We sell powered hands from a catalogue to prosthetics clinics, and fit each one to its wearer.
Clinics now ask for a motorised partial-hand prosthesis, right hand, for people who have lost all five digits but keep their wrist.

1. Volume: 100 a year.
2. Five working digits that can make a fist, pinch, hold a key and point.
3. It must fit a slim adult's stump: 54 × 40 mm at the wrist, 60 × 38 mm over the heel of the hand, ending 51 mm beyond the wrist's axis. The forearm is 185 mm round. The wearer's own wrist must stay free, 40° each way.
4. The wearer controls it with the muscles left in the stump.
5. Fingers move at 90°/s unloaded and press with 6 N at the tip. One fingertip lifts 0.4 kg. Four fingers carry a 5 kg bag on a hanging arm.
6. Size: at most 200 mm from the wrist's axis to the longest fingertip, 105 mm across the knuckles, and 35 mm above the skin for anything worn on the forearm. Mass: at most 650 g in all.
7. An eight-hour day on one charge, with grips held for minutes at a time. It charges from USB-C, and must not move while charging.
8. If the battery dies in a grip, the wearer must be able to let go with the other hand.
9. An accidental push on a finger must not break its drive.
10. Sweat and light splashes are normal. What touches the stump must come out for washing.
11. Our technicians must be able to change a finger with hand tools.
12. Parts and bench time: at most €2,500 a hand.
13. We are a prosthetics workshop with a small machine shop. We have no nylon powder printer, and can't pay for steel moulds when each wearer's shape differs.

---

**1. Five motors and no empty palm**

The stump ends 51 mm beyond the wrist's axis. The little knuckle lies 17 mm past its end and the middle knuckle 33.5 mm. A gearmotor of the needed strength is 10 mm across and 36.8 mm long, so none fits lengthwise in the palm. Motors laid across it would need cords and pulleys to every finger. I put each motor inside its digit's first segment. A digit is then 17.6 mm wide, and the knuckles stand 20.5 to 22.5 mm apart across the hand.

The cells don't fit in the hand either. Two flat 6 mm cells lie stacked in a cuff on the forearm.

**2. Holding a grip without emptying the cells**

Five stalled motors draw 5 × 0.59 = 2.95 A. With a drive that can be pushed back, an 800 mAh pack would hold a full grip for 0.8 / 2.95 h, or 16 minutes. A worm holds with the current off. Mine is module 0.6 with one start and 7 mm pitch diameter. Its lead angle is atan(0.6 / 7) = 4.9°, below the friction angle of about 7° for greased steel on bronze. It drives a 25-tooth bronze wheel fixed to the finger's base, so motor and worm travel round with the finger.

The price is efficiency: I allow 38% for worm and bearings, and 80% for the gearhead.

**3. One motor, two hinges**

A second motor for each middle joint would cost mass and money. Two flat stainless links, 3 × 1 mm, turn the second segment instead, and both joints reach 90° together. The links lengthen the lever at the open fingertip: 85 + 0.92 × 41 = 123 mm.

- Needed for 0.4 kg: 0.4 × 9.81 × 0.123 = 0.48 N·m, or about 0.51 with the finger's own weight.
- Given at rated current: 1.7 mN·m × 32 × 0.80 × 25 × 0.38 = 0.41 N·m.
- Given at the 0.59 A limit: 3.15 mN·m by the same chain = 0.77 N·m, or 6.2 N at the tip.
- Speed: 385 rpm / 25 = 92°/s, running free.

Lifting the payload therefore overloads the motor for a moment, after which the worm holds it. The motor lies across the middle joint's axis, so that joint turns on two 4 mm stub pivots instead of a through pin.

**4. Something must slip before a tooth bends**

A worm can't give way to a push. One tooth carries about 300 MPa × 5 × 0.6 × 0.34 = 306 N, which is 2.3 N·m at 7.5 mm radius, or 19 N at the open fingertip. Module 0.8 at the same lead angle needs a worm 10.9 mm over its crests, which leaves about 0.5 mm of wall in a 12 mm housing.

A slip clutch inside the wheel takes the push instead. Flat faces would need some 1,300 N of spring. A 12° cone needs about 470 N, which two nested disc springs give: 0.12 × 473 × (4.29 / sin 12° + 4.54) = 1.43 N·m, or 11.6 N at the tip. Worm thrust at slip is 1,430 / 7.5 = 190 N, on a ball bearing rated at 480 N when the push opens the finger, and on the bronze rear guide when it closes it. The wheel is toothed all round because each slip moves a new sector under the worm.

**5. A thumb set by the other hand**

The thumb uses the same module with a shorter soft tip. Swinging it between opposed and sideways could take a sixth motor. To save that motor's cost and mass, it turns by hand through 90° on a bolt. Four conical spring washers press a brass friction washer with about 600 N. The estimated slip of 0.9 N·m holds 11 N at the thumb's pad, 81 mm off the axis.

**6. Letting go with a flat battery**

In the fingers, a pressed pin locks the clutch's hub to the base. In the thumb that pin has a knob and is held by an O-ring. Drawn out by 1.6 mm, it frees the hub, and the thumb opens.

**7. Five kilograms on a stump**

The bag puts 12.5 N on each finger. At the middle joint, 45 mm from the knuckle, that is 0.56 N·m, well under the clutch's slip. The fingers screw to the upright tabs of one 2 mm sheet of 5052 aluminium, which takes the bends that fan the fingers. Milling it from solid would waste most of the block. Across its holes a tab keeps 8.6 mm of width: 12.5 × 43 / 5.7 = 94 MPa, against 193.

Four screws tie the frame to the socket. The socket grips behind the heel of the hand, where the stump narrows from 160 to 153 mm round, with two wings strapped shut.

**8. Crossing a wrist that belongs to the wearer**

The wearer's wrist is the bearing, so nothing rigid crosses it. An eight-wire harness has a 58 mm loop between its clips. A rubber bellows covers it, with 48.5 mm of strip folded into 26.7 mm. The socket, not the bellows, bears the load.

**9. Signals, current and splashes**

Two bought skin sensors sit in pockets of the socket, each pressed on by a foam pad. Bare on the skin, their contacts could only be wiped in place. The liner therefore runs on under each sensor, 1 mm thick, and carries three stainless studs that lead from the skin to the sensor's contacts and come out with it for washing. The driver board limits each motor by its shunt, so no digit has an encoder. The control board holds the USB-C charger, and cuts the motor supply from the lit button or while charging. Each motor lead loops beside its knuckle between two grips. A sill and a bulkhead shield the driver board, and both boards are varnished.

**Making**

- Finger bases, housings and second segments: milled from 7075, 500 of each a year, from one set of fixtures for all digits.
- Wheels: turned, then hobbed with plain helical teeth and run in with their worms. Worms: 420 stainless, hardened and ground on the journals.
- Frame, bracket, links and washers: laser-cut sheet.
- Shells and covers: printed in resin and painted. Socket and cuff tray: printed in PETG. Neither needs a mould for each wearer.
- Liner: silicone, pressed round its six turned studs in printed moulds made from the wearer's scan.

**Assembly and service**

1. Build each drive from the rear: front guide, thrust bearing, worm, threaded rear guide. Slide the motor in from the front.
2. Stack the clutch, set its slip to 1.4 N·m at the nut and lock it.
3. Join base, clutch and drive on the knuckle pin. Add second segment, links, tip, cover and pads.
4. Screw the fingers and the thumb's swivel to the frame.
5. Fit liner, sensors, driver board and wrist straps to the socket, then the frame.
6. Fit cells and control board to the tray. Lay the harness, close the shells and add the arm strap.

To change a finger, unscrew the arm strap, take off the hand and cuff shells, which the bellows joins, and unplug the motor leads. Undo the frame's four screws, draw it out, and undo two screws behind the finger.

**Check against the brief**

- Volume (1): suits 100 hands, or 500 digits, a year.
- Grips (2): knuckles 0–90°, thumb 0–60°, swing 90°. To be tested with wearers.
- Fit (3): the liner follows the given stump, and the arm strap laps 68 mm round the given forearm. The free 40° each way is to be tested.
- Muscle control (4): to be tested.
- Speed (5): missed on a low charge, to be tested on a full one. The motor's free speed gives 92°/s at the pack's nominal 7.4 V, before the drag of worm and finger; missed once the cells fall below about 7.2 V. Before sale, the gearmotor needs a faster winding, timed on nearly empty cells, and a higher current limit to keep its tip force; cells, fuse, wires and motor heat must then be worked out again. The model still has the present gearmotor, current limit and power parts. Tip force: to be tested. The sum gives 6.2 N at the pad, 7 mm short of the fingertip's end, with the finger open, within 1% of its worst pose. That is only 3% to spare, on estimated efficiencies. 0.4 kg: met for a short lift, above the motor's rating.
- 5 kg (5): met in clutch and tab if the four fingers share it evenly. A stiff handle resting on two brings their tabs to 2 × 94 = 188 MPa of 193, so the tabs must be made stronger. The socket's hold on the stump is to be tested.
- Size (6): met, 176 mm, about 94 mm and 31 mm. Mass: about 525 g estimated, to be weighed.
- Eight hours (7): allows a mean of 100 mA. To be tested, as is the charging cut-off. Held grips: not shown. At a friction of 0.12 the worm locks itself. At 0.08 its friction angle, atan(0.08 / cos 20°) on the sloping flanks, falls to 4.9° and the margin is gone, so creep is to be tested with the chosen grease. If a grip creeps, the worm needs a flatter lead, and the tip force a new sum. USB-C: met.
- Release (8): to be tested on a full grip with the cells dead. The thumb has its pin, whose pull under that grip is not yet known. Several fingers can load the locked thumb until its clutch slips, so the hub presses on the pin with up to 1.43 / 0.0063 = 227 N; the friction from that must be worked out, and the knob enlarged if it is too much for two fingers. The fingers have none, and must be forced open against their clutches, one at a time. A closed finger is the hardest: its pad lies 31 mm behind the knuckle, and the links make the lever 31 + 1.08 × 41 = 75 mm. Pulled straight off the palm, it gives way at 1.43 / 0.075 = 19 N, which the other hand can manage.
- Push on a finger (9): met for the drive, since the clutch slips before a tooth yields. A finger already on its stop loads the frame instead. If the clamped base lends the tab nothing, it starts to bend across its holes at 193 × 5.7 / 97.5 = 11 N on one open fingertip, about where the clutch slips; the full width lasts to 21 N. That stays open: before release the tabs need thicker sheet or a rib across the holes, so that they outlast the clutch. The buyer has yet to say what push a finger on its stop must bear. A sideways push doesn't reach the clutch, and is to be tested.
- Splashes (10): to be tested. The finger joints have no seals, and need them if water reaches the motors or the plain steel thrust bearings. Washing: met. The liner folds out with its six studs, and the sensors behind it don't touch the skin. The studs' signal is to be tested on dry and sweaty skin, and so is a day's wear, as they press about 2.5 mm into it.
- Finger change (11): met.
- Cost (12): not costed. Parts must be quoted and bench hours counted first. One digit module, coupled joints, a hand-set thumb and printed shells serve it.
- Workshop limits (13): met, with no powder-printed part and no steel mould for a wearer's shape.

design.py (build123d, millimetres) builds the pieces and their assembly, and ends with product, the parts list, where each made piece names the folder of its shop programs. Its other words: bodies: what moves as one, the first standing still; joins: how the copies of a body hold; joints: a tree, each at 0 in the pose drawn; stops: copies that meet at the end of a range; loops: pins that close a linkage; couples: gears, screws, belts and cables; order: each copy with the way it comes from, and how far; show: about six seconds of the product at work; stands: false if it is held, hung or bolted down; mounted: what a wall, door or bench holds; carries: the load of its use; yearly: how many are made in a year; spec: the ratings, loads, sizes and flows of such a product; drives: what moves each axis; tools: tool points with their payload; harnesses: wires and cables with their ends, holds and runs, cut to length. Part 1 of 3:

FILE: design.py
"""Bionic partial-hand prosthesis for a right arm: five worm-driven digits, socket, wrist bridge and battery cuff."""

import math
from bisect import bisect
from functools import cache
from itertools import accumulate

from build123d import *


# Hand frame: X to the fingertips, Y to the thumb side, Z out of the back of the hand.
WORN = Pos(0, 0, 96.5) * Rot(0, 15, 0) * Rot(0, 0, -20) * Rot(82, 0, 0)
SIDES = (1, -1)
FAR = 200  # a cut that goes right through
RUN = 0.03  # running clearance, off the shaft
PRESS = 0.02
END_PLAY = 0.05
PRINT_GAP = 0.2
M2_CLEAR, M2_SINK, M25_CLEAR = 2.2, 4.5, 2.8
TAPPING_D, TAPPING_LENGTH, TAPPING_CLEAR, TAPPING_PILOT, TAPPING_SINK = 2.2, 6.5, 2.4, 1.9, 4.4
INSERT_D, SMALL_INSERT_D, INSERT_LENGTH = 3.5, 3, 3

# ---- Digit module. Origin on the knuckle axis, X along the digit, Z to its back.
MODULE, WHEEL_TEETH, PRESSURE_ANGLE, BACKLASH = 0.6, 25, 20, 0.04
WORM_PITCH_D, WORM_LENGTH = 7, 9
WORM_LEAD = math.pi * MODULE
LEAD_ANGLE = math.degrees(math.atan(MODULE / WORM_PITCH_D))  # 4.9 degrees: the worm locks itself
WORM_D, WORM_ROOT_D = WORM_PITCH_D + 2 * MODULE, WORM_PITCH_D - 2.5 * MODULE
WORM_ROOT_FLAT = WORM_LEAD / 2 - 2.5 * MODULE * math.tan(math.radians(PRESSURE_ANGLE))
THRUST_BORE, THRUST_D, THRUST_HEIGHT, THRUST_RACE = 3, 8, 3.5, 1  # ball thrust bearing F3-8M
THRUST_SEAT = WORM_LENGTH / 2 + THRUST_HEIGHT
GUIDE_D, GUIDE_LENGTH, GUIDE_FACE = 4.5, 1.3, WORM_LENGTH / 2 + END_PLAY
JOURNAL_D, FRONT_JOURNAL, REAR_JOURNAL = 4, THRUST_HEIGHT + GUIDE_LENGTH, 2
WHEEL_R, WHEEL_WIDTH = MODULE * WHEEL_TEETH / 2, 5
# Overload clutch, along the knuckle axis from the wheel's middle: flange, cone, keyed washer, springs, nut
HUB_HALF, HUB_GAP, HUB_FLANGE_R, HUB_ARM_R = 4.4, 0.2, 4.7, 7.7  # the gaps leave the cone free to seat
CONE_D, CONE_ANGLE, RECESS_D, RECESS_DEPTH = 9, 12, 10.3, 2.8  # the cone's mouth in the wheel, and its half angle
STEP_D, STEP_FLATS, HUB_THREAD, HUB_PITCH = 7, 6, 5, 0.5
CLUTCH_WASHER, CLUTCH_WASHER_PLAY, CLUTCH_NUT = 0.8, 0.2, (8, 2.5)  # ISO 4035: across flats, high
CLUTCH_SPRING, CLUTCH_RISE, CLUTCH_SQUEEZE, CLUTCH_SPRINGS = (5.2, 10, 0.5), 0.25, 0.13, 2  # DIN 2093 A 10, nested
RECESS_FLOOR, HUB_FLANGE_FACE = WHEEL_WIDTH / 2 - RECESS_DEPTH, -WHEEL_WIDTH / 2 - HUB_GAP
*CLUTCH_SPRING_SEATS, CLUTCH_STACK = [RECESS_FLOOR + CLUTCH_WASHER + k * CLUTCH_SPRING[2] for k in range(CLUTCH_SPRINGS + 1)]
CLUTCH_NUT_SEAT, HUB_THREAD_END = CLUTCH_STACK + CLUTCH_RISE - CLUTCH_SQUEEZE, CLUTCH_STACK - HUB_GAP
CONE_END, STEP_END = RECESS_FLOOR - HUB_GAP, CLUTCH_SPRING_SEATS[0] - HUB_GAP
KEY_AT, KEY_D, KEY_LENGTH = (-6.2, -1), 3, 6  # the pin that locks the clutch's hub to the base
HUB_JAW = 0.7  # the hub's fork runs straight this far past the pin's axis, and then flares
KEY_POINT, KEY_PULL = 0.3, 16  # the chamfer of the thumb's pin, and how far it is drawn out
KNOB_D, KNOB, KNOB_NECK_D, KNOB_NECK = 8, 1.5, 4.5, 3  # of the thumb's cross pin
KEY_RING, KEY_GROOVE = (2, 0.6), (0.8, 1.7)  # its O-ring's bore and cord; the groove, from the shoulder
MOTOR_Z = WHEEL_R + WORM_PITCH_D / 2
MOTOR_D, GEARHEAD_LENGTH, MOTOR_LENGTH, MOTOR_FACE = 10, 12.8, 36.8, THRUST_SEAT + 1.6
SHAFT_D, SHAFT_FLAT, SHAFT_LENGTH = 2, 0.75, 10
PLUG_THREAD, PLUG_PITCH, PLUG_NOSE_D, PLUG_NOSE = 9, 0.5, 6, 0.5
PLUG_THREAD_END, PLUG_BORE_DEPTH, PLUG_KEY = -4, REAR_JOURNAL + 0.3, 2.5
CHAMBER_D = PLUG_THREAD - PLUG_PITCH

MIDDLE = (44, 10)  # the middle joint's axis, x and z
LINK_ROOT, LINK_END = (4.7, 4.5), (MIDDLE[0] + 4.5, MIDDLE[1] - 4.7)  # both joints reach 90 degrees together
LINK_WIDTH, LINK_THICK, LINK_EYE_D, LINK_Y = 3, 1, 4, 6.7
LINK_PIN_D, LINK_SEAT_D, LINK_JOURNAL = 2, 2.5, 1.2
LINK_SPAN = math.dist(LINK_ROOT, LINK_END)
LINK_SLOPE = math.degrees(math.atan2(LINK_END[1] - LINK_ROOT[1], LINK_END[0] - LINK_ROOT[0]))
DIGIT_HALF, FORK_HALF = 8.8, 7.3  # outer and inner faces of cheeks and ears
PIN_D, PIN_HEAD_D, PIN_HEAD, PIN_TAIL = 3, 4.5, 0.7, 1.7
CLIP_GROOVE_D, CLIP_D, CLIP_THICK = 2.3, 6, 0.6  # DIN 6799
BUSH_D, BUSH_LENGTH, FLANGE_D, FLANGE, FLANGE_CHAMFER = 4.5, 1.5, 5.5, 0.4, 0.3
BOSS_HALF = FORK_HALF - FLANGE - END_PLAY
PIVOT_D, MIDDLE_BUSH_D, MIDDLE_BOSS_D, MIDDLE_HALF, PIVOT_PILOT = 4, 5, 5.5, FORK_HALF - END_PLAY, 0.3
PIVOT_SEAT = MIDDLE_HALF - PIVOT_PILOT
PIVOT_THREAD, PIVOT_PITCH, PIVOT_SCREW, PIVOT_HEAD_D, PIVOT_HEAD = 1.6, 0.35, 3, 3, 1  # ISO 7046
PIVOT_GRIP = PIVOT_SCREW - PIVOT_THREAD  # leaves one diameter in the housing, clear of the motor
PIVOT_HOLE, PIVOT_SINK = 1.7, 3.1

HOUSING_HALF, HOUSING_REAR, HOUSING_FRONT, HOUSING_CHAMFER = 6, -8.5, 48, 3.3
HOUSING_TOP, HOUSING_BOTTOM, BELLY = MOTOR_Z + HOUSING_HALF, MOTOR_Z - HOUSING_HALF, 3
LUG_R, SET_SCREW_X = 3.6, 13.8
WHEEL_SLOT = [(-7.2, 8.6, HUB_HALF, 5.5), (-7.2, 7.2, WHEEL_WIDTH / 2, 7.9)]  # from x, to x, half width of what it clears, up to z
WHEEL_ROOM = 0.3  # at each side
CUTTER_R, LEAD_IN = 1.5, 0.4
BASE_BACK, BASE_BOTTOM, BASE_TOP = -11.5, -7, HOUSING_BOTTOM
BASE_FRONT, BASE_STEP, BASE_SLOT_FLOOR = -LUG_R - END_PLAY, (-6.3, 1.8), -8.4  # of the block between the cheeks
BASE_SCREW_Y, BASE_SCREW_Z, PILOT_D, PILOT_LENGTH = 4.5, KEY_AT[1], 3, 1.5
LEAD_Y, LEAD_D, LEAD_CLIP = 10.1, 1.9, (6.4, 2)  # the clip's width and thickness
SADDLE, SADDLE_RISE = (2.7, 4.4, 2.4), 1.1  # high, wide, long; the lead's height over its foot

# Second segment, soft tip and red cover
SEGMENT_REAR, SEGMENT_FRONT, SEGMENT_BOTTOM, SEGMENT_TOP = 50.8, 62, 2.5, 18
SEGMENT_ROUNDS = (5, 2)  # back and palm edges
CHIN = [(SEGMENT_FRONT, 5.8), (70, 4.5)]  # runs on under the soft tip and keeps it from turning
CAP_R, CAP_GAP = 6.5, 1  # the end cap stays clear of the warm motor
DEFLECTOR_D, DEFLECTOR_Z, DEFLECTOR_NOSE, DEFLECTOR_ROUND, DEFLECTOR_HEAD_D = 4, 15.1, 49.3, 1.5, 4.6
CORE_D, CORE_Z, CORE_COVER, CORE_SCREWS = 6, 9.3, 6, (54, 59)
BARB_D, BARB_LENGTH, BARB_PITCH = 7.6, 2.5, 5.5
GRIP_PAD, GRIP_PADS = (17, 10, 1.5), [(24, BELLY), (61.2, SEGMENT_BOTTOM)]  # size; x and z under each segment
# Skin rows: x, y from, y to, z from, z to, fullness, height of the widest line.
FINGER_TIP = [(SEGMENT_FRONT, -8.8, 8.8, 2.5, 18, (3.4, 4), 10), (70, -8.6, 8.6, 2.5, 17.6, (3, 3.2), 10),
              (77, -8.1, 8.1, 2.6, 16.7, 2.6, 9.5), (92, -7.2, 7.2, 2.8, 15.5, 2.3, 9)]
THUMB_TIP = [FINGER_TIP[0], (68, -8.7, 8.7, 2.5, 17.6, (3, 3.2), 10), (81, -8.3, 8.3, 2.5, 17, 2.6, 9.6)]
TIP_DOME = 9
COVER_WALL, COVER_TOP, COVER_FRONT, COVER_CREASE, COVER_CORNER = 0.9, 18, 48.5, 1.4, 3
COVER = [(-5, 7.1, 14, 3.1), (16, 8.5, 14.9, 4.2), (COVER_FRONT, 8.5, 15.2, 5)]  # x, half width, shoulder, half flat

# ---- Hand
FINGERS = {  # knuckle x, y, z; fan; roll; the side on which the motor leads leave
    "index": (96, 31.5, -8, 0, -3, -1),
    "middle": (97.5, 9.5, -5, -3.5, -1, -1),
    "ring": (89.5, -13, -5, -7.5, 4, 1),
    "little": (81, -33.5, -9.5, -12.5, 6, 1),
}
FINGER_RANGE, THUMB_RANGE, SWING_RANGE, WRIST_RANGE = 90, 60, 90, 40
WALL, PARTING = 1.8, -4
HAND = [(8, -26.6, 33.3, -26, 24.5, (2.5, 3), PARTING), (20, -29, 33.8, -26, 26, (2.5, 3), PARTING),
        (36, -33.5, 34.4, -26.5, 27.5, (2.6, 3.4), PARTING), (55, -38, 37, -23.5, 27.5, (2.9, 5), PARTING),
        (72, -43, 41, -23.5, 25.5, (3.4, 6), PARTING), (86, -47, 43, -23.5, 22.5, (4.2, 6), PARTING),
        (102, -50.5, 43.5, -23.5, 19, (5, 6), PARTING), (122, -52.5, 43.5, -23.5, 15.5, (6, 6), PARTING)]
KNUCKLE_EDGE = [(98, -54), (101, -47), (102.5, -39), (105.5, -31), (109, -25), (109.5, -16), (112, -6),
                (116, 0), (117, 8), (118.5, 17), (116.5, 23), (116, 31), (116.5, 40), (115, 48)]
WRIST_EDGE = [(15, 40), (16, 30), (17, 20), (14, 0), (12, -16), (10, -25), (10, -34)]
SHELL_SCREWS = [(29, 29.9, 15, 94, 35, 0), (21, -26.5, 12, 253, 24, 0),  # x, y, z, heading, rise, depth of the head's pocket
                (66, 39.5, 0, 103, 0, 1.4), (54, -37.6, 0, 255, 0, 1.4)]
# The stump is 54 x 40 at the wrist (153 round) and 60 x 38 over the heel of the hand (160 round), behind which the socket grips.
STUMP = [(*row, -3.5) for row in (
    (12, -23.8, 30.1, -22, 18, (2.1, 2.6)), (20, -25.4, 30.3, -21.8, 16.6, (2.1, 2.6)), (33, -28.9, 30.7, -23, 15, (2.3, 2.6)),
    (44, -30, 30, -19, 13.5, (2.3, 2.5)), (64, -30, 30, -18.5, 13, (2.3, 2.5)))]
STUMP_DOME, LINER_WALL, SOCKET_WALL, LINER_PLAY, WINDOW_PLAY = 17, 1.5, 1.8, 0.1, 1
SOCKET_REAR, BAY_REAR = 14, 47  # ahead of the second, the palm is hollow beside the stump
ROOF_EDGE = [(SOCKET_REAR, 14.5), (21, 11.5), (34, 7.5), (42, 4), (45.5, PARTING)]  # under it the shell is the cup's wall
SPLASH_WALL, SILL_TOP, BULKHEAD = 1.2, -13.5, (6.4, -2.4)  # ahead of the tabs' roots, and its lower edge
WRIST_STRAP_AT, WRIST_STRAP_WIDTH, WRIST_STRAP_HALF = (21, 2.3, -24.1), 12, 23.3
WRIST_STRAP_SLOPE, WRIST_STRAP_END, WRIST_STRAP_SCREW, WRIST_STRAP_BEND, WRIST_STRAP_LAP = 40, 9, 5, 3, 38
WRIST_STRAP_HOLES = [(WRIST_STRAP_END - WRIST_STRAP_SCREW, 0)]
WING_GAP, WING_LENGTH = 32, 14  # the notch that leaves the socket two wings
ELECTRODE, ELECTRODE_LUGS, ELECTRODE_PAD, SQUEEZE = (16, 9, 6), (20, 4, 1.5), (10, 7), 0.6
CONTACT_PITCH, CONTACT_BAR, CONTACT_FLOOR = 5, 0.4, 1  # the electrode's contacts stand proud by the second; the liner under them
ELECTRODE_AT, ELECTRODE_TILT, ELECTRODE_DIP = (43, 20.3, 9.3), 32, 7  # of the skin face on the thumb's side
FRAME_TOP, SHEET, BEND_R, TAB_WIDTH, TAB_TOP, TAB_ROUND = -22, 2, 2, 16, 4, 2
FRAME_REAR = [(56, -34), (44, -27.5), (44, 29), (63, 30), (71, 39)]
FRAME_SCREWS = [(73.5, 34), (67.5, -10), (59, -28.5), (49.5, -23.5)]
FRAME_BOSSES = [(68, 28.5), (BAY_REAR, -5)]  # the rear inner corner of each, from which it runs out to sill and wall
PALM_PAD = [(45, -27), (56, -33), (63, -34.5), (65.5, -21), (72, -18), (74, 3.5), (45, 3.5)]
PAD, PALM_PAD_THICK = 2, 3
DRIVER_AT, DRIVER_BOARD, BOARD_THICK = (53, 0.5, 18.5), (36, 33), 1
DRIVER_HOLES = [(x, s * 13) for x in (-14.5, 8) for s in SIDES]
MOTOR_SOCKETS, SOCKET_PITCH, SENSOR_SOCKET_X = ("index", "thumb", "middle", "ring", "little"), 6.2, 1
MOTOR_AMPS = 0.59  # the limit of each bridge
PACK_AMPS = len(MOTOR_SOCKETS) * MOTOR_AMPS
WRIST_NETS = [*["VDRIVE"] * 3, "SCL", "SDA", *["GND"] * 3]

SWING_AT, THUMB_LEAN, THUMB_TILT = (52, 22, -34.5), 55, 6  # opposed, the thumb tilts in toward the middle finger
CARRIER_REAR, CARRIER_FRONT, CARRIER_HALF, CARRIER_TOP, CARRIER_SEAT = -11, 6, 7.5, 3.5, -8
BASE_GRIP, HEAD_BORE = SHEET, 4
BOLT_D, BOLT_HOLE, BOLT_HEAD_D, WASHER_THICK = 3, 3.1, 5.7, 0.5
BRACKET_HALF, STOP_R, STOP_D, STOP_LENGTH, STOP_DEPTH = 7, 5, 3, 8, 5
FRICTION_D, FRICTION_THICK, SLEEVE_D, LUG_PLAY = 12, 1, 5, 0.3
DISC_BORE, DISC_D, DISC_THICK, DISC_FITTED, DISCS = 3.2, 7, 0.6, 0.75, 4  # DIN 6796, stacked in series
SLEEVE_X, SLEEVE_LENGTH = CARRIER_FRONT + DISCS * DISC_FITTED, SHEET + 2 * LUG_PLAY
BRACKET_INSIDE = (CARRIER_REAR - FRICTION_THICK, SLEEVE_X + LUG_PLAY)
BRACKET_TOP = FRAME_TOP - SHEET - SWING_AT[2]
BRACKET_SCREWS = [(-4, 3.5), (-4, -3.5), (4.5, 0)]
THUMB_LEAD_HOLE = (73, 12.5, 5)  # x, y, diameter
PALM = FRAME_TOP - SHEET
THENAR = [(31, 13, 23, -29, 0, 2.4, PALM), (37, 7.5, 28, -41.5, 0, 2.6, PALM), (46, 4.5, 30, -44, 0, 3, PALM),
          (58, 4.5, 30, -42, 0, 3.2, PALM), (86, 6, 29.5, -39, 0, 3.6, PALM)]
THENAR_DOME, THENAR_WALL, THENAR_SCREWS = 12, 1.5, [(48, 7.6), (73, 23)]
THENAR_PAD_AT, THENAR_PAD_SLOPE = (77, 17.8, -31), 60
THUMB_SWEEP = [(-12.5, 0), (-12.5, 30), (36, 30), (36, 11), (16.5, 9), (16.5, 0)]  # along and from the swing axis

# ---- Wrist and cuff, in the forearm's frame
FOREARM = Pos(3, -0.7, 3) * Rot(0, 0, 4)
WRIST_AT = (10, 0, -5)  # the wearer's axis, through the middle of the stump's mouth
BRIDGE_REAR, BRIDGE_FRONT, BRIDGE_HALF, BRIDGE_FLOOR, BRIDGE_THICK = -11, 30.7, 10, 21.3, 1
BRIDGE_TAB, FOLD_R, BRIDGE_SLOPE, FOLDS = 6, 0.5, 40, (3, 4)  # whole folds on the slope and on the level
BRIDGE_ROOF = BRIDGE_FLOOR - 2 * FOLD_R + (2 * FOLD_R + BRIDGE_THICK) * (2 + (2 * FOLDS[0] + 1) * math.sin(math.radians(BRIDGE_SLOPE)))
TUNNEL_HALF, TUNNEL_TOP, LEDGE_X, LEDGE_THICK = BRIDGE_HALF + 0.6, 24.7, (23, 29), 3
HARNESS_D, HARNESS_CLIP = 3.2, (5.6, 2.8)  # the clip's width and length
POST_D, PEG_D, POST_Y, FRONT_POST_X = 4.6, 4, 6, 26
WRIST_COVER = [(7, -14.3, 8), (37, -13.5, 9), (37, 13.5, 9), (7, 14.3, 8)]
WRIST_COVER_TOP, WRIST_COVER_CROWN = 27, 55
CUFF_EDGE, CUFF_LEAN = 6, 12
CUFF = [(x, -half, half, 0, top, n, CUFF_EDGE) for x, half, top, n in (
    (-80, 25.5, 40, 6), (-56, 28.6, 42, 8), (-34, 28.8, 42.5, 8), (-19, 28.5, 41, 5),
    (-8, 28.3, 34.5, 3.9), (5, 28.3, 33.2, 3.7))]
HOOD = [(-16, -12.5, 12.5, 0, 35.5, 4, 24), (-6, -13, 13, 0, 36.5, 4, 24), (5, -13.5, 13.5, 0, 37, 4, 24)]
CUFF_PLAN = [(10, -34, 0), (10, 34, 0), (-47, 34, 0), (-84, 6, 0), (-84, -6, 0), (-47, -34, 0)]
CUFF_TAIL = [(-68.5, 44), (-79, 0)]  # the rear wall, from the side
CUFF_MOUTH = [(-7, 0, 0), (-2, 15, 12), (4.5, 26, 9), (0.5, 44, 0)]
# As the hand lifts, its shell and the wrist cover pass into the cuff: tray and pad leave them this room.
TRAY_FRONT = [(-7, 0), (-7, 15), (5, 26.3)]  # from the side
TRAY_NOTCH = [(-21, TUNNEL_HALF, 3), (-13, TUNNEL_HALF, 0), (-13, 15, 1.5), (FAR, 15, 0)]  # one half
ARM_R, ARM_Z, TRAY_WALL, RAIL_TOP = 32, -16, 1.5, 14.5
CUFF_SCREW_Y, CUFF_SCREW_Z, CUFF_SCREWS, STRAP_SCREWS = 26.8, 10.5, (-48, -10), (-35, -22)
HOOD_SCREW, HOOD_POST_R = (-0.5, 17.3, 29), 2.9
CELL, CELL_X, CELL_FLOOR, CELL_PAD = (40, 30, 6), -48.5, 17.5, 0.5
CELL_HEIGHTS = [CELL_FLOOR + k * (CELL[2] + CELL_PAD) - CELL[2] / 2 for k in (1, 2)]
SWELLING = 2  # free over the upper cell's pad: a sixth of both cells
CONTROL_Z = CELL_HEIGHTS[1] + CELL[2] / 2 + CELL_PAD + SWELLING
CONTROL_HOLES = [(x, s * 17.3) for x in (-54, -39) for s in SIDES]
CONTROL_BOARD = [(-18.3, 14), (-31, 14), (-35, 20), (-57.5, 20), (-64, 13)]  # one half
CELL_SOCKET, CELL_NETS, PACK_VOLTS = (-23.5, 8), [("GND", "NTC1", "MID"), ("MID", "NTC2", "VBAT")], 7.4
SURROUND_X, SURROUND_D, SURROUND_SEAT, SURROUND_TOP = -24.5, 17, 40, 44
PORT_X, PORT = -27.6, (9.6, 4.5)  # round an upright USB-C receptacle, 8.94 x 4.3 over its legs
BUTTON_X, BUTTON_LENGTH, BUTTON_WIDTH, BUTTON_FOOT = -22.4, 8.6, 3.8, CONTROL_Z + 3.2
BUTTON_PROUD = 1.1  # pressed home, the key is flush with its surround
BUTTON_ARMS, BUTTON_ARMS_FREE, BUTTON_ARM_THICK = 14.4, 11.6, 0.6
CUFF_PAD_X, CUFF_PAD_ANGLE, CUFF_PAD_NOTCH = (-54, -7.5), 56, 30  # half angles about the arm
STRAP_WIDTH, STRAP_THICK, STRAP_TOP, STRAP_X = 25, 1, 14, sum(STRAP_SCREWS) / 2
STRAP_HOLES = [(STRAP_TOP - CUFF_SCREW_Z, x - STRAP_X) for x in STRAP_SCREWS]
STRAP_BOTTOM, STRAP_LAP = ARM_Z - ARM_R + PAD, 20  # round an arm of 185, with a lap of 68
BUCKLE_WIRE, BUCKLE_BEND, BUCKLE_GAP, BUCKLE_BARS = 2.5, 3, 0.4, (0, -8)
BUCKLE_Y = CUFF_SCREW_Y + STRAP_THICK + BUCKLE_WIRE / 2
BUCKLE_SPAN = STRAP_WIDTH + 2 * BUCKLE_BEND

# ---- Places
ALONG_X, AGAINST_X = Rot(0, 90, 0), Rot(0, -90, 0)  # these turn a piece's Z that way
ALONG_Y = {1: Rot(-90, 0, 0), -1: Rot(90, 0, 0)}
DOWNWARD = Rot(180, 0, 0)
KNUCKLES = {name: Pos(x, y, z) * Rot(0, 0, fan) * Rot(roll, 0, 0) for name, (x, y, z, fan, roll, _) in FINGERS.items()}
THUMB_ON_CARRIER = Pos(0, 0, CARRIER_SEAT) * Rot(0, THUMB_LEAN, 0) * DOWNWARD * Pos(-BASE_BACK, 0, -BASE_SCREW_Z)
SHELL_SEATS = [Pos(x, y, z) * Rot(0, 0, heading) * Rot(0, 90 - rise, 0) * Pos(0, 0, -sunk) for x, y, z, heading, rise, sunk in SHELL_SCREWS]
WING_FLATS = [Pos(WRIST_STRAP_AT) * Rot(0, 0, -90 * s) * Pos(-WRIST_STRAP_HALF, 0, 0) * Rot(0, WRIST_STRAP_SLOPE, 0) * DOWNWARD
              for s in SIDES]  # at each wing's lower edge; X runs down it and Z out of it
WING_SEATS = [flat * Pos(-WRIST_STRAP_SCREW, 0, 0) for flat in WING_FLATS]
OPPOSED = Rot(-THUMB_TILT, 0, 0)
THENAR_PAD_SEAT = Pos(THENAR_PAD_AT) * Rot(0, 180 - THENAR_PAD_SLOPE, 90)
TRAY_CLIP = Plane((TRAY_NOTCH[1][0] - HARNESS_CLIP[0] / 2, -TUNNEL_HALF - HARNESS_CLIP[1] / 2, 23), x_dir=(0, 0, 1), z_dir=(0, 1, 0)).location
SOCKET_CLIP = Plane((18.5, 0, 18.6), x_dir=(0, 0, 1), z_dir=(1, 0, 0)).location
CUFF_SEATS = [Pos(x, s * CUFF_SCREW_Y, CUFF_SCREW_Z) * ALONG_Y[s] for x in CUFF_SCREWS for s in SIDES]
STRAP_SEATS = [Pos(x, s * CUFF_SCREW_Y, CUFF_SCREW_Z) * ALONG_Y[s] for x in STRAP_SCREWS for s in SIDES]
STRAP_FLATS = [Pos(STRAP_X, s * CUFF_SCREW_Y, CUFF_SCREW_Z) * ALONG_Y[s] for s in SIDES]
HOOD_SEATS = [Pos(HOOD_SCREW[0], s * HOOD_SCREW[1], HOOD_SCREW[2]) for s in SIDES]
ELECTRODE_SEATS = [Pos(ELECTRODE_AT[0], s * ELECTRODE_AT[1], ELECTRODE_AT[2]) * Rot(0, ELECTRODE_DIP, 0) * Rot(-s * ELECTRODE_TILT, 0, 0)
                   for s in SIDES]
CONTACT_SEATS = [seat * Pos(k * CONTACT_PITCH, 0, -CONTACT_BAR) for seat in ELECTRODE_SEATS for k in (-1, 0, 1)]
COVER_SADDLES = {s: Plane((17.5, s * (HOUSING_HALF + 0.1 + SADDLE_RISE), 11.8), x_dir=(0, s, 0), z_dir=(-1, 0, -1)).location
                 for s in SIDES}
THUMB_SADDLES = [THUMB_ON_CARRIER * Plane((-9.6, DIGIT_HALF + SADDLE_RISE, -1.5), x_dir=(0, 1, 0), z_dir=(-1, 0, -0.3)).location,
                 Plane((3.7, -CARRIER_HALF - SADDLE_RISE, 0.5), x_dir=(0, -1, 0), z_dir=(1, 0, 0.6)).location]
UP, DOWN = (Align.CENTER, Align.CENTER, Align.MIN), (Align.CENTER, Align.CENTER, Align.MAX)


# ---- Lofted skins
def section(x, y0, y1, z0, z1, n, mid, slope, side):
    """The outline across X at x. n: 2 an ellipse, 6 nearly square, above and below mid; the flanks lean by slope."""
    y, half, edges = (y0 + y1) / 2, (y1 - y0) / 2, []
    turns = [k * math.pi / 400 for k in range(401)]
    for high, power in zip((z1 - mid, z0 - mid), n):
        lean = slope * abs(high)
        rise = [math.sin(t) ** (2 / power) if 0 < k < 400 else 0 for k, t in enumerate(turns)]
        across = [math.copysign(abs(math.cos(t)) ** (2 / power), math.cos(t)) for t in turns]
        fine = [Vector(x, y + (half - lean * r) * a, mid + high * r) for a, r in zip(across, rise)]
        run = [0, *accumulate((b - a).length for a, b in zip(fine, fine[1:]))]
        spots = [(bisect(run, s) - 1, s) for s in (run[-1] * k / 12 for k in range(1, 12))]
        points = [fine[i] + (fine[i + 1] - fine[i]) * ((s - run[i]) / (run[i + 1] - run[i])) for i, s in spots]
        ways = [Vector(0, -lean, s * high).normalized() * (run[-1] / 12) for s in SIDES]
        edges.append(Edge.make_spline([fine[0], *points, fine[-1]], ways, parameters=list(range(13)), scale=False))
    return Wire([edges[side < 0], Edge.make_line((x, y0, mid), (x, y1, mid))] if side else edges)


def domed(row, depth):
    """Rows that close the last row over depth."""
    x, y0, y1, z0, z1, n, mid = row
    y = (y0 + y1) / 2
    return [(x - depth * (1 - math.sqrt(1 - f * f)), y + (y0 - y) * f, y + (y1 - y) * f,
             mid + (z0 - mid) * f, mid + (z1 - mid) * f, n, mid)
            for f in (1, 0.97, 0.93, 0.87, 0.8, 0.7, 0.6, 0.5, 0.4, 0.3, 0.2, 0.12)]


def even(rows, count=20):
    """Rows at even steps, on curves that pass through the given ones and never overshoot them."""
    flat = [(*r[:5], *(r[5] if isinstance(r[5], tuple) else (r[5], r[5])), r[6]) for r in rows]
    pairs = list(zip(flat, flat[1:]))
    steps = [math.hypot(b[0] - a[0], max(abs(v - u) for u, v in zip(a[1:5], b[1:5]))) for a, b in pairs]
    rates = [[(v - u) / h for u, v in zip(a, b)] for (a, b), h in zip(pairs, steps)]
    inner = [[2 * p * q / (p + q) if p * q > 0 else 0 for p, q in zip(a, b)] for a, b in zip(rates, rates[1:])]
    slopes, starts, out = [rates[0], *inner, rates[-1]], [0, *accumulate(steps)], []
    for s in (i * starts[-1] / (count - 1) for i in range(count)):
        k = min(bisect(starts, s), len(steps)) - 1
        t, h = (s - starts[k]) / steps[k], steps[k]
        r = [(1 - t) ** 2 * ((1 + 2 * t) * a + t * h * p) + t * t * ((3 - 2 * t) * b + (t - 1) * h * q)
             for a, b, p, q in zip(*pairs[k], slopes[k], slopes[k + 1])]
        out.append((*r[:5], (r[5], r[6]), r[7]))
    return out


def body(rows, inset=0.0, dome=0.0, side=0, lean=0.0):
    """A smooth solid along X through rows, set in (or out, if negative) by inset.
    side 1 or -1 keeps what lies above or below the widest line; an inset half reaches 1 past that line."""
    rows = [(x, y0 + inset, y1 - inset, z0 + inset, z1 - inset, n, mid - side * (inset > 0))
            for x, y0, y1, z0, z1, n, mid in rows]
    if dome:
        rows[-1:] = domed((rows[-1][0] - inset, *rows[-1][1:]), dome - inset)
    return Solid.make_loft([section(*row, math.tan(math.radians(lean)), side) for row in even(rows)])


# ---- Sketch helpers
def outline(corners):
    """A polygon; a third number at a corner is its radius."""
    with BuildSketch() as sketch:
        with BuildLine():
            Polyline(*[c[:2] for c in corners], close=True)
        make_face()
        for corner in corners:
            if len(corner) > 2 and corner[2]:
                fillet(sketch.vertices().sort_by_distance((*corner[:2], 0))[0], corner[2])
    return sketch.sketch


def across(profile, half=FAR):
    """A side profile, drawn in X and Z, as a solid that reaches half to each side."""
    return Solid.extrude(Plane.XZ.offset(half) * profile.face(), (0, 2 * half, 0))


def upright(plan, z0=-FAR, z1=FAR):
    """A plan, drawn in X and Y, as a solid from z0 to z1."""
    return Solid.extrude(Pos(0, 0, z0) * plan.face(), (0, 0, z1 - z0))


def turned(corners):
    """A half section of (radius, z) corners, revolved about Z."""
    return Solid.revolve(Plane.XZ * outline(corners).face(), 360, Axis.Z)


def block(x0, x1, half, z0, z1):
    return Solid.make_box(x1 - x0, 2 * half, z1 - z0, Plane((x0, -half, z0)))


def polar(radius, degrees):
    return radius * math.cos(math.radians(degrees)), radius * math.sin(math.radians(degrees))


# ---- Digit module
def base_profile(back=BASE_BACK):
    return outline([(back, BASE_BOTTOM), (2.5, BASE_BOTTOM, 5), (9.6, 7.4, 2.8), (1, 7.4, 6), (-4, BASE_TOP, 6), (back, BASE_TOP)])


def base_pocket():
    """In Y and Z: a step in the block, which clears the root of the housing's lug."""
    right = [(FORK_HALF, BASE_STEP[1], 2.6), (FORK_HALF, 3 * BASE_TOP, 2.6)]
    return outline(right + [(-y, z, r) for y, z, r in right[::-1]])


def make_finger_base():
    """Two cheeks and a slotted block. The block's top stops the open digit, and its front the closed one."""
    half = HUB_HALF + END_PLAY
    slot = [(BASE_SLOT_FLOOR, half), (BASE_FRONT - LEAD_IN, half), (BASE_FRONT, half + LEAD_IN)]
    with BuildPart() as base:
        add(across(base_profile(), DIGIT_HALF))
        add(block(BASE_FRONT, FAR, FORK_HALF, -FAR, FAR), mode=Mode.SUBTRACT)
        extrude(Plane.YZ.offset(BASE_STEP[0]) * base_pocket(), FAR, dir=(1, 0, 0), mode=Mode.SUBTRACT)
        add(upright(outline(slot + [(x, -y) for x, y in slot[::-1]])), mode=Mode.SUBTRACT)
        with Locations(Pos(BASE_BACK, 0, BASE_SCREW_Z) * AGAINST_X):
            Cylinder((PILOT_D - RUN) / 2, PILOT_LENGTH, align=UP)
            with GridLocations(0, 2 * BASE_SCREW_Y, 1, 2):
                Hole(1, KEY_AT[0] - BASE_BACK)
        with BuildSketch(Plane.XZ):
            Circle(PIN_D / 2)
            with Locations(KEY_AT):
                Circle(KEY_D / 2)  # H7, for an m6 dowel, which a punch reaches from the far side
            with Locations(LINK_ROOT):
                Circle(LINK_SEAT_D / 2)
        extrude(amount=DIGIT_HALF, both=True, mode=Mode.SUBTRACT)
    return base.part


def wheel_outline():
    """The involute wheel, a tooth on +X."""
    base_r, root_r, tip_r = WHEEL_R * math.cos(math.radians(PRESSURE_ANGLE)), WHEEL_R - 1.25 * MODULE, WHEEL_R + MODULE

    def involute(radius):
        pressure = math.acos(base_r / max(radius, base_r))
        return math.tan(pressure) - pressure

    def flank(radius, tooth, side):
        half = (WORM_LEAD / 2 - BACKLASH) / (2 * WHEEL_R) + involute(WHEEL_R) - involute(radius)
        return polar(radius, tooth * 360 / WHEEL_TEETH + side * math.degrees(half))

    with BuildSketch() as wheel:
        with BuildLine():
            for k in range(WHEEL_TEETH):
                for s in SIDES:
                    Line(flank(root_r, k, s), flank(base_r, k, s))
                    ThreePointArc(*[flank(r, k, s) for r in (base_r, WHEEL_R, tip_r)])
                RadiusArc(flank(tip_r, k, 1), flank(tip_r, k, -1), tip_r)
                Line(flank(root_r, k, 1), flank(root_r, k + 1, -1))
        make_face()
    return wheel.sketch


def cone_radius(z):
    return CONE_D / 2 - (z + WHEEL_WIDTH / 2) * math.tan(math.radians(CONE_ANGLE))


def make_wheel_sector():
    """Axis along Z; X points to the back of the digit and Y to its tip. The worm works on a quarter of it; a slip of the clutch
    moves that sector on, so it is toothed all round."""
    twist, half = math.degrees(WHEEL_WIDTH * math.tan(math.radians(LEAD_ANGLE)) / WHEEL_R), WHEEL_WIDTH / 2
    face = Pos(0, 0, -half) * Rot(0, 0, -twist / 2) * wheel_outline().face()
    with BuildPart() as wheel:
        add(Solid.extrude_linear_with_rotation(face, (0, 0, -half), (0, 0, WHEEL_WIDTH), twist))
        add(turned([(0, -half), (CONE_D / 2, -half), (cone_radius(RECESS_FLOOR), RECESS_FLOOR), (RECESS_D / 2, RECESS_FLOOR),
                    (RECESS_D / 2, half), (0, half)]), mode=Mode.SUBTRACT)
    return wheel.part


def hub_section():
    """(radius, z) from the thread's start, over the washer's step and the cone, to the flange's rim."""
    stem, step = HUB_THREAD / 2, STEP_D / 2
    return [(stem - 0.3, HUB_HALF), (stem, HUB_HALF - 0.3), (stem, STEP_END), (step, STEP_END), (step, CONE_END),
            *[(cone_radius(z), z) for z in (CONE_END, HUB_FLANGE_FACE)], (HUB_ARM_R, HUB_FLANGE_FACE)]


def hub_plan():
    """What is kept of the flange: round where the housing swings past it, and behind that an arm, forked for the sector pin."""
    (y, x), r, jaw, end = KEY_AT, HUB_FLANGE_R, (KEY_D + RUN) / 2, -HUB_ARM_R - LEAD_IN
    throat, mouth = y - HUB_JAW, jaw + y - HUB_JAW - end
    with BuildSketch() as plan:
        Circle(r)
        Rectangle(2 * r, -end, align=(Align.CENTER, Align.MAX))
        with Locations((x, end)):
            SlotCenterToCenter(2 * (y - end), 2 * jaw, rotation=90, mode=Mode.SUBTRACT)
        add(outline([(x - mouth, end), (x + mouth, end), (x + jaw, throat), (x - jaw, throat)]), mode=Mode.SUBTRACT)
    return plan.sketch


def make_clutch_hub():
    """In the wheel's frame. The wheel is pressed onto its greased cone, and slips there before a tooth bends."""
    with BuildPart() as hub:
        add(turned([(0, HUB_HALF), *hub_section(), (HUB_ARM_R, -HUB_HALF), (0, -HUB_HALF)]))
        add(upright(hub_plan()), mode=Mode.INTERSECT)
        with BuildSketch(Plane.XY.offset(CONE_END)):
            Circle(STEP_D)
            Rectangle(STEP_FLATS, FAR, mode=Mode.SUBTRACT)
        extrude(amount=STEP_END - CONE_END, mode=Mode.SUBTRACT)
        Hole(PIN_D / 2)
    return hub.part


def clutch_washer_plan():
    with BuildSketch() as hole:
        Circle((STEP_D + CLUTCH_WASHER_PLAY) / 2)
        Rectangle(STEP_FLATS + CLUTCH_WASHER_PLAY, FAR, mode=Mode.INTERSECT)
    with BuildSketch() as plan:
        Circle((RECESS_D - CLUTCH_WASHER_PLAY) / 2)
        add(hole.sketch, mode=Mode.SUBTRACT)
    return plan.sketch


def make_clutch_washer():
    """Keyed on the hub's flats, so that a slipping wheel turns neither springs nor nut."""
    with BuildPart() as washer:
        add(upright(clutch_washer_plan(), 0, CLUTCH_WASHER))
    return washer.part


def release_section():
    """(radius, z) from the point to the knob; the shoulder is on z = 0."""
    r, neck, knob = (KEY_D - RUN) / 2, KNOB_NECK_D / 2, KNOB_D / 2
    return [(r - KEY_POINT, -KEY_LENGTH), (r, KEY_POINT - KEY_LENGTH), (r, 0), (neck, 0), (neck, KNOB_NECK),
            (knob, KNOB_NECK), (knob, KNOB_NECK + KNOB)]


def make_release_pin():
    """The thumb's cross pin. Pulled out by its knob, it frees the clutch's hub, and the thumb opens without power."""
    with BuildPart() as pin:
        add(turned([(0, -KEY_LENGTH), *release_section(), (0, KNOB_NECK + KNOB)]))
        with BuildSketch(Plane.XY.offset(-KEY_GROOVE[1])):
            Circle(KEY_D)
            Circle(KEY_RING[0] / 2, mode=Mode.SUBTRACT)
        extrude(amount=KEY_GROOVE[1] - KEY_GROOVE[0], mode=Mode.SUBTRACT)
    return pin.part


def housing_profile():
    """Lug and belly below; the lug's heel meets the base at 90 degrees; the step at the front lets the motor leads out."""
    return outline([(HOUSING_REAR, HOUSING_BOTTOM), (-LUG_R, HOUSING_BOTTOM, 2.6), (-LUG_R, -LUG_R, LUG_R),
                    (7, -LUG_R, 0.4), (11, BELLY, 2.6), (33.4, BELLY, 1), (35.6, HOUSING_BOTTOM, 2.6), (HOUSING_FRONT, HOUSING_BOTTOM),
                    (HOUSING_FRONT, 13), (43, 13, 2.6), (43, HOUSING_TOP), (HOUSING_REAR, HOUSING_TOP, 1.5)])


def wheel_slot(x0, x1, cleared):
    half = cleared + WHEEL_ROOM
    return outline([(x, s * half, CUTTER_R + 0.1) for x, s in ((x0, -1), (x1, -1), (x1, 1), (x0, 1))])


def pivot_places(y):
    """On the middle joint's axis, y to each side, with Z outward."""
    return [Pos(MIDDLE[0], s * y, MIDDLE[1]) * ALONG_Y[s] for s in SIDES]


def make_drive_housing():
    with BuildPart() as housing:
        add(across(housing_profile(), HOUSING_HALF))
        with BuildSketch(Plane.YZ):  # the chamfers leave a way for the leads under the cover
            with Locations(*[(s * HOUSING_HALF, HOUSING_TOP) for s in SIDES]):
                RegularPolygon(HOUSING_CHAMFER, 4)
        extrude(amount=FAR, both=True, mode=Mode.SUBTRACT)
        with Locations(ALONG_Y[1]):
            Cylinder(FLANGE_D / 2, 2 * BOSS_HALF)
            Hole(BUSH_D / 2)
        with Locations(*pivot_places(MIDDLE_HALF - LEAD_IN)):
            Cone(MIDDLE_BOSS_D / 2, MIDDLE_BOSS_D / 2 - LEAD_IN, LEAD_IN, align=UP)
        with Locations(Pos(MIDDLE[0], 0, MIDDLE[1]) * ALONG_Y[1]):
            Cylinder(MIDDLE_BOSS_D / 2, 2 * (MIDDLE_HALF - LEAD_IN))
            Hole(PIVOT_THREAD / 2)
        with Locations(*pivot_places(PIVOT_SEAT)):
            Cylinder(PIVOT_D / 2, PIVOT_PILOT, align=UP, mode=Mode.SUBTRACT)
        for d, x0, x1 in ((MOTOR_D, MOTOR_FACE, HOUSING_FRONT), (GUIDE_D, 0, MOTOR_FACE), (THRUST_D, 0, THRUST_SEAT),
                          (CHAMBER_D, HOUSING_REAR, THRUST_SEAT - THRUST_RACE), (PLUG_THREAD, HOUSING_REAR, PLUG_THREAD_END)):
            with BuildSketch(Plane.YZ.offset(x0)):
                with Locations((0, MOTOR_Z)):
                    Circle(d / 2)
            extrude(amount=x1 - x0, mode=Mode.SUBTRACT)
        for *slot, top in WHEEL_SLOT:
            add(upright(wheel_slot(*slot), z1=top), mode=Mode.SUBTRACT)
        with Locations((SET_SCREW_X, 0, BELLY)):
            Hole(1, MOTOR_Z - BELLY)
    return housing.part


def shaft_section(play=0.0):
    with BuildSketch() as shaft:
        Circle((SHAFT_D + play) / 2)
        split(bisect_by=Plane.YZ.offset(SHAFT_FLAT + play / 2), keep=Keep.BOTTOM)
    return shaft.sketch


def make_gearmotor():
    """Face on z = 0, body along +Z."""
    r, seam = (MOTOR_D - RUN) / 2, GEARHEAD_LENGTH
    with BuildPart() as motor:
        add(turned([(0, 0), (r - 0.3, 0), (r, 0.6), (r, seam - 0.2), (r - 0.2, seam), (r, seam + 0.2),
                    (r, MOTOR_LENGTH, 0.5), (0, MOTOR_LENGTH)]))
        Hole((SHAFT_D + RUN) / 2, 4)
        with Locations((0, 0, 3.5)):
            Cylinder(3 + END_PLAY, 1 + 2 * END_PLAY, mode=Mode.SUBTRACT)
    return motor.part


def make_gearmotor_shaft():
    with BuildPart() as shaft:
        extrude(shaft_section(), -SHAFT_LENGTH)
        Cylinder(SHAFT_D / 2, 4, align=UP)
        with Locations((0, 0, 3.5)):
            Cylinder(3, 1)  # the last planet carrier
    return shaft.part


def make_worm():
    """Axis along Z, the motor toward +Z; right-handed, with a gap on +X at z = 0."""
    end, root, crest = WORM_LENGTH / 2, WORM_ROOT_D / 2, WORM_D / 2
    journal, neck = (JOURNAL_D - RUN) / 2, (THRUST_BORE - RUN) / 2
    mouth = WORM_ROOT_FLAT / 2 + (crest + 0.1 - root) * math.tan(math.radians(PRESSURE_ANGLE))
    gap = outline([(root, -WORM_ROOT_FLAT / 2), (crest + 0.1, -mouth), (crest + 0.1, mouth), (root, WORM_ROOT_FLAT / 2)])
    groove = Solid.sweep(Plane.XZ * gap.face(), Edge.make_helix(WORM_LEAD, WORM_LEAD, root), is_frenet=True)
    with BuildPart() as worm:
        Cylinder(crest, WORM_LENGTH, rotation=(0, 0, 90))
        for k in range(-4, 4):
            add(Pos(0, 0, k * WORM_LEAD) * groove, mode=Mode.SUBTRACT)
        rear, front = -end - REAR_JOURNAL, end + FRONT_JOURNAL
        add(turned([(0, rear), (journal, rear), (journal, 0), (neck, 0), (neck, front - 0.15), (neck - 0.15, front), (0, front)]))
        extrude(shaft_section(2 * RUN), front, both=True, mode=Mode.SUBTRACT)
    return worm.part


def make_thrust_bearing():
    """The balls in their cage and the fixed race; the turning race lies under them, from z = 0."""
    with BuildPart() as bearing:
        with Locations((0, 0, THRUST_HEIGHT)):
            Cylinder((THRUST_D - RUN) / 2, THRUST_RACE, align=DOWN)
            Cylinder(THRUST_D / 2 - 0.2, THRUST_HEIGHT - THRUST_RACE, align=DOWN)
        Hole(THRUST_BORE / 2 + 0.1)
    return bearing.part


def make_thrust_race():
    return ring(THRUST_BORE, THRUST_D - 0.2, THRUST_RACE)


def make_front_guide():
    return ring(THRUST_BORE, GUIDE_D - RUN, GUIDE_LENGTH)


def make_rear_guide():
    """A threaded plug that sets the worm's end play, set with thread locker; its thrust face is on z = 0."""
    length, r = -HOUSING_REAR - GUIDE_FACE, PLUG_THREAD / 2
    with BuildPart() as guide:
        add(turned([(0, 0), (PLUG_NOSE_D / 2, 0), (PLUG_NOSE_D / 2, -PLUG_NOSE), (r - 0.3, -PLUG_NOSE),
                    (r, -PLUG_NOSE - 0.3), (r, -length), (0, -length)]))
        Hole(JOURNAL_D / 2, PLUG_BORE_DEPTH)
        with BuildSketch():
            RegularPolygon(PLUG_KEY / 2, 6, major_radius=False)
        extrude(amount=-length, mode=Mode.SUBTRACT)
    return guide.part


def make_bush():
    """The flange's bearing face is on z = 0, the sleeve along +Z."""
    with BuildPart() as bush:
        Cylinder((BUSH_D + PRESS) / 2, BUSH_LENGTH, align=UP)
        chamfer(bush.edges().sort_by(Axis.Z)[-1], 0.15)
        Cylinder(FLANGE_D / 2, FLANGE, align=DOWN)
        chamfer(bush.edges().sort_by(Axis.Z)[0], FLANGE_CHAMFER)
        Hole(PIN_D / 2)
    return bush.part


def make_knuckle_pin():
    with BuildPart() as pin:
        Cylinder((PIN_D - RUN) / 2, 2 * DIGIT_HALF + PIN_TAIL, align=DOWN)
        chamfer(pin.edges().sort_by(Axis.Z)[0], 0.3)
        Cylinder(PIN_HEAD_D / 2, PIN_HEAD, align=UP)
        with BuildSketch(Plane.XY.offset(-2 * DIGIT_HALF)):
            Circle(PIN_D)
            Circle(CLIP_GROOVE_D / 2, mode=Mode.SUBTRACT)
        extrude(amount=-CLIP_THICK - END_PLAY, mode=Mode.SUBTRACT)
    return pin.part


def make_middle_bush():
    return ring(PIVOT_D, MIDDLE_BUSH_D - RUN, DIGIT_HALF - FORK_HALF)


def pivot_cone(diameter):
    """The height over the pivot's seat at which its countersink has this diameter."""
    return PIVOT_GRIP - PIVOT_HEAD + (diameter - PIVOT_THREAD) / 2


def make_pivot():
    """A stub journal, as the motor lies across the middle joint's axis; its seat in the housing is on z = 0."""
    hole, sink, r, length = PIVOT_HOLE / 2, PIVOT_SINK / 2, (PIVOT_D - RUN) / 2, DIGIT_HALF - PIVOT_SEAT
    with BuildPart() as pivot:
        add(turned([(hole, 0), (r, 0), (r, length), (sink, length), (sink, pivot_cone(PIVOT_SINK)), (hole, pivot_cone(PIVOT_HOLE))]))
    return pivot.part


def link_plan():
    with BuildSketch() as plan:
        Rectangle(LINK_SPAN, LINK_WIDTH, align=(Align.MIN, Align.CENTER))
        with Locations((0, 0), (LINK_SPAN, 0)):
            Circle(LINK_EYE_D / 2)
    return plan.sketch


def make_coupling_rod():
    """A flat link with closed eyes, along X from its root pin. The pair buckles at 55 N on the back of the fingertip."""
    with BuildPart() as rod:
        add(upright(link_plan(), 0, LINK_THICK))
        with Locations((0, 0), (LINK_SPAN, 0)):
            Hole(LINK_PIN_D / 2)
    return rod.part


def link_pin_section():
    """(radius, z) from the journal's end to the outer face; the shoulder is on z = 0."""
    journal, seat = (LINK_PIN_D - RUN) / 2, (LINK_SEAT_D + PRESS) / 2
    return [(journal - 0.15, -LINK_JOURNAL), (journal, 0.15 - LINK_JOURNAL), (journal, 0), (seat - 0.05, 0), (seat, 0.2),
            (seat, DIGIT_HALF - FORK_HALF)]


def make_link_pin():
    """Pressed into a cheek or an ear from outside until it is flush, with retaining compound."""
    with BuildPart() as pin:
        add(turned([(0, -LINK_JOURNAL), *link_pin_section(), (0, DIGIT_HALF - FORK_HALF)]))
    return pin.part

def make_end_cap():
    with BuildPart() as cap:
        with BuildSketch(Plane.XZ):
            with Locations(MIDDLE):
                Circle(CAP_R)
        extrude(amount=HOUSING_HALF - 0.1, both=True)
        split(bisect_by=Plane.YZ.offset(HOUSING_FRONT))
        with BuildSketch(Plane.YZ.offset(HOUSING_FRONT)):  # the spigot is open at the top, for the leads
            with Locations((0, MOTOR_Z)):
                Circle(MOTOR_D / 2 - END_PLAY)
                Circle(MOTOR_D / 2 - 1.3, mode=Mode.SUBTRACT)
            with Locations((0, MOTOR_Z + 1.2)):
                Rectangle(MOTOR_D, MOTOR_D, align=(Align.CENTER, Align.MIN), mode=Mode.SUBTRACT)
        extrude(amount=MOTOR_FACE + MOTOR_LENGTH + CAP_GAP - HOUSING_FRONT)
    return cap.part


def make_lead_saddle():
    """Grips a motor's sleeved lead, which runs along Z; its foot is toward -X."""
    height, width, length = SADDLE
    with BuildPart() as saddle:
        with BuildSketch():
            with Locations((height / 2 - SADDLE_RISE, 0)):
                Rectangle(height, width)
            Circle(LEAD_D / 2, mode=Mode.SUBTRACT)
            Rectangle(height, 0.6 * LEAD_D, align=(Align.MAX, Align.CENTER), mode=Mode.SUBTRACT)
        extrude(amount=length / 2, both=True)
    return saddle.part


def cover_skin(inset):
    faces = []
    for x, half, shoulder, flat in COVER:
        right = [(half - inset, -inset, 0), (half - inset, shoulder - 0.4 * inset, COVER_CREASE - inset),
                 (flat - 0.4 * inset, COVER_TOP - inset, COVER_CREASE - inset)]
        faces.append(Plane.YZ.offset(x) * outline(right + [(-y, z, r) for y, z, r in right[::-1]]).face())
    return Solid.make_loft([face.outer_wire() for face in faces], ruled=True)


def make_finger_cover():
    side_view = [(COVER[0][0], 13.5), (14, 13.5, 4), (23, BELLY, 3), (33.5, BELLY, 1), (39.5, 14.3, 3.5), (COVER_FRONT, 14.3),
                 (COVER_FRONT, COVER_TOP - 0.6), (COVER_FRONT - 2, COVER_TOP + 0.6), (COVER[0][0], COVER_TOP + 0.6)]
    with BuildPart() as room:
        add(cover_skin(COVER_WALL))
        add(block(COVER_FRONT - COVER_WALL, FAR, FAR, 15.5, FAR), mode=Mode.SUBTRACT)  # lip over the end cap
        for s in SIDES:  # pads that centre the cover on the housing
            add(Pos(0, s * (HOUSING_HALF + 2.1)) * block(32, 36, 2, 9, 13), mode=Mode.SUBTRACT)
    with BuildPart() as cover:
        add(cover_skin(0))
        add(room.part, mode=Mode.SUBTRACT)
        add([place * make_lead_saddle() for place in COVER_SADDLES.values()])
        add(across(outline(side_view)), mode=Mode.INTERSECT)
        with BuildSketch():
            with Locations((COVER_FRONT, 0)):
                RectangleRounded(FAR, 2 * DIGIT_HALF, COVER_CORNER, align=(Align.MAX, Align.CENTER))
        extrude(amount=FAR, mode=Mode.INTERSECT)
    return cover.part


def segment_profile():
    (x, z), ear = MIDDLE, MIDDLE[1] + LUG_R
    return outline([(x - LUG_R, ear, 3.5), (x - LUG_R, z - 2.2, 3.5), (LINK_END[0] - 1.5, SEGMENT_BOTTOM),
                    (CHIN[1][0], SEGMENT_BOTTOM), CHIN[1], (*CHIN[0], CUTTER_R + 0.1), (SEGMENT_FRONT, SEGMENT_TOP),
                    (SEGMENT_REAR - 0.8, SEGMENT_TOP), (COVER_FRONT + 0.4, ear, CUTTER_R + 0.1)])


def make_second_segment():
    back, palm = SEGMENT_ROUNDS
    with BuildPart() as segment:
        add(across(segment_profile()))
        with BuildSketch(Plane.YZ):
            add(outline([(-DIGIT_HALF, SEGMENT_BOTTOM, palm), (DIGIT_HALF, SEGMENT_BOTTOM, palm),
                         (DIGIT_HALF, SEGMENT_TOP, back), (-DIGIT_HALF, SEGMENT_TOP, back)]))
        extrude(amount=FAR, mode=Mode.INTERSECT)
        add(block(0, SEGMENT_REAR, FORK_HALF, -FAR, FAR), mode=Mode.SUBTRACT)
        with BuildSketch(Plane.XZ):
            with Locations(MIDDLE):
                Circle(MIDDLE_BUSH_D / 2)
            with Locations(LINK_END):
                Circle(LINK_SEAT_D / 2)
        extrude(amount=FAR, both=True, mode=Mode.SUBTRACT)
        with Locations(Pos(SEGMENT_FRONT, 0, CORE_Z) * ALONG_X):
            Hole(CORE_D / 2)
        with Locations(Pos(SEGMENT_FRONT, 0, DEFLECTOR_Z) * ALONG_X):
            CounterSinkHole(DEFLECTOR_D / 2, DEFLECTOR_HEAD_D / 2, counter_sink_angle=90)
        with Locations(*[Pos(x, 0, SEGMENT_BOTTOM) * DOWNWARD for x in CORE_SCREWS]):
            CounterSinkHole(M2_CLEAR / 2, M2_SINK / 2, CORE_Z, 90)
    return segment.part


def make_deflector():
    """A domed stud that passes just over the end cap; its nose is on z = 0, and the soft tip shuts its sunk head in."""
    r, length = (DEFLECTOR_D + 2 * PRESS) / 2, SEGMENT_FRONT - DEFLECTOR_NOSE
    with BuildPart() as deflector:
        Cylinder(r, length, align=DOWN)
        fillet(deflector.edges().sort_by(Axis.Z)[-1], DEFLECTOR_ROUND)
        with Locations((0, 0, -length)):
            Cone(DEFLECTOR_HEAD_D / 2, r, DEFLECTOR_HEAD_D / 2 - r, align=UP)
    return deflector.part


def core_length(tip):
    return tip[-1][0] - CORE_COVER - SEGMENT_REAR


def barb_backs(tip):
    """From the nose back to the chin."""
    first, last = core_length(tip) - BARB_LENGTH, CHIN[1][0] - SEGMENT_REAR
    return [first - k * BARB_PITCH for k in range(math.ceil((first - last) / BARB_PITCH))]


def core_section(tip, slope=0.0):
    """(radius, z) from the nose back to the root. The soft tip is moulded over the barbs,
    whose backs are square, or run out over slope."""
    r, crest = (CORE_D - RUN) / 2, BARB_D / 2
    return [*[p for z in barb_backs(tip) for p in ((r, z + BARB_LENGTH), (crest, z + 0.5), (crest, z), (r, z - slope))], (r, 0)]


def core_blank(tip):
    return turned([(0, core_length(tip)), *core_section(tip), (0, 0)])


def make_tip_core(tip=FINGER_TIP):
    """Axis along Z from its root; X points to the palm."""
    with BuildPart() as core:
        add(core_blank(tip))
        with Locations(*[Pos(0, 0, x - SEGMENT_REAR) * ALONG_X for x in CORE_SCREWS]):
            Hole(1)
    return core.part


def make_thumb_core():
    return make_tip_core(THUMB_TIP)


def tip_seat():
    """All that lies behind and under the soft tip."""
    return across(outline([(0, -FAR), (CHIN[1][0], -FAR), CHIN[1], (*CHIN[0], CUTTER_R + 0.1), (SEGMENT_FRONT, FAR), (0, FAR)]))


def make_finger_tip(tip=FINGER_TIP):
    with BuildPart() as pad:
        add(body(tip, dome=TIP_DOME))
        add(tip_seat(), mode=Mode.SUBTRACT)
        add(Pos(SEGMENT_REAR, 0, CORE_Z) * ALONG_X * core_blank(tip), mode=Mode.SUBTRACT)
    return pad.part


def make_thumb_tip():
    return make_finger_tip(THUMB_TIP)


def pad_plan(length, width, corner=2):
    with BuildSketch() as plan:
        RectangleRounded(length, width, corner)
    return plan.sketch


def make_grip_pad():
    with BuildPart() as pad:
        add(upright(pad_plan(*GRIP_PAD[:2]), 0, GRIP_PAD[2]))
    return pad.part


# ---- Frame and thumb swivel
def tab_root(finger):
    """Where a finger's tab starts to bend up from the frame's top face; X runs along the finger."""
    x, y, _, fan, _, _ = FINGERS[finger]
    return Pos(x, y, FRAME_TOP) * Rot(0, 0, fan) * Pos(BASE_BACK - SHEET - BEND_R, 0, 0)


def tab_height(finger):
    return FINGERS[finger][2] + TAB_TOP - FRAME_TOP


def tab_line(back, half):
    """The stepped line behind the four tabs, from the index to the little finger."""
    return [tuple((tab_root(finger) * Pos(-back, s * half)).position)[:2] for finger in FINGERS for s in SIDES]


def frame_plan():
    roots, reliefs = tab_line(0, TAB_WIDTH / 2), tab_line(3, TAB_WIDTH / 2)
    front = [p for k in range(0, len(roots), 2) for p in (reliefs[k], roots[k], roots[k + 1], reliefs[k + 1])]
    with BuildSketch() as plan:
        add(outline([(*p, 4) for p in FRAME_REAR] + front))
        with Locations(*FRAME_SCREWS):
            Circle(M25_CLEAR / 2, mode=Mode.SUBTRACT)
        with Locations(THUMB_LEAD_HOLE[:2]):
            Circle(THUMB_LEAD_HOLE[2] / 2, mode=Mode.SUBTRACT)
    return plan.sketch


def base_holes(knuckle):
    """Place and diameter of the pilot hole and the two screw holes behind a finger base; Z points away from the base."""
    return [(knuckle * Pos(BASE_BACK, y, BASE_SCREW_Z) * AGAINST_X, d)
            for y, d in ((0, PILOT_D), (BASE_SCREW_Y, M2_CLEAR), (-BASE_SCREW_Y, M2_CLEAR))]
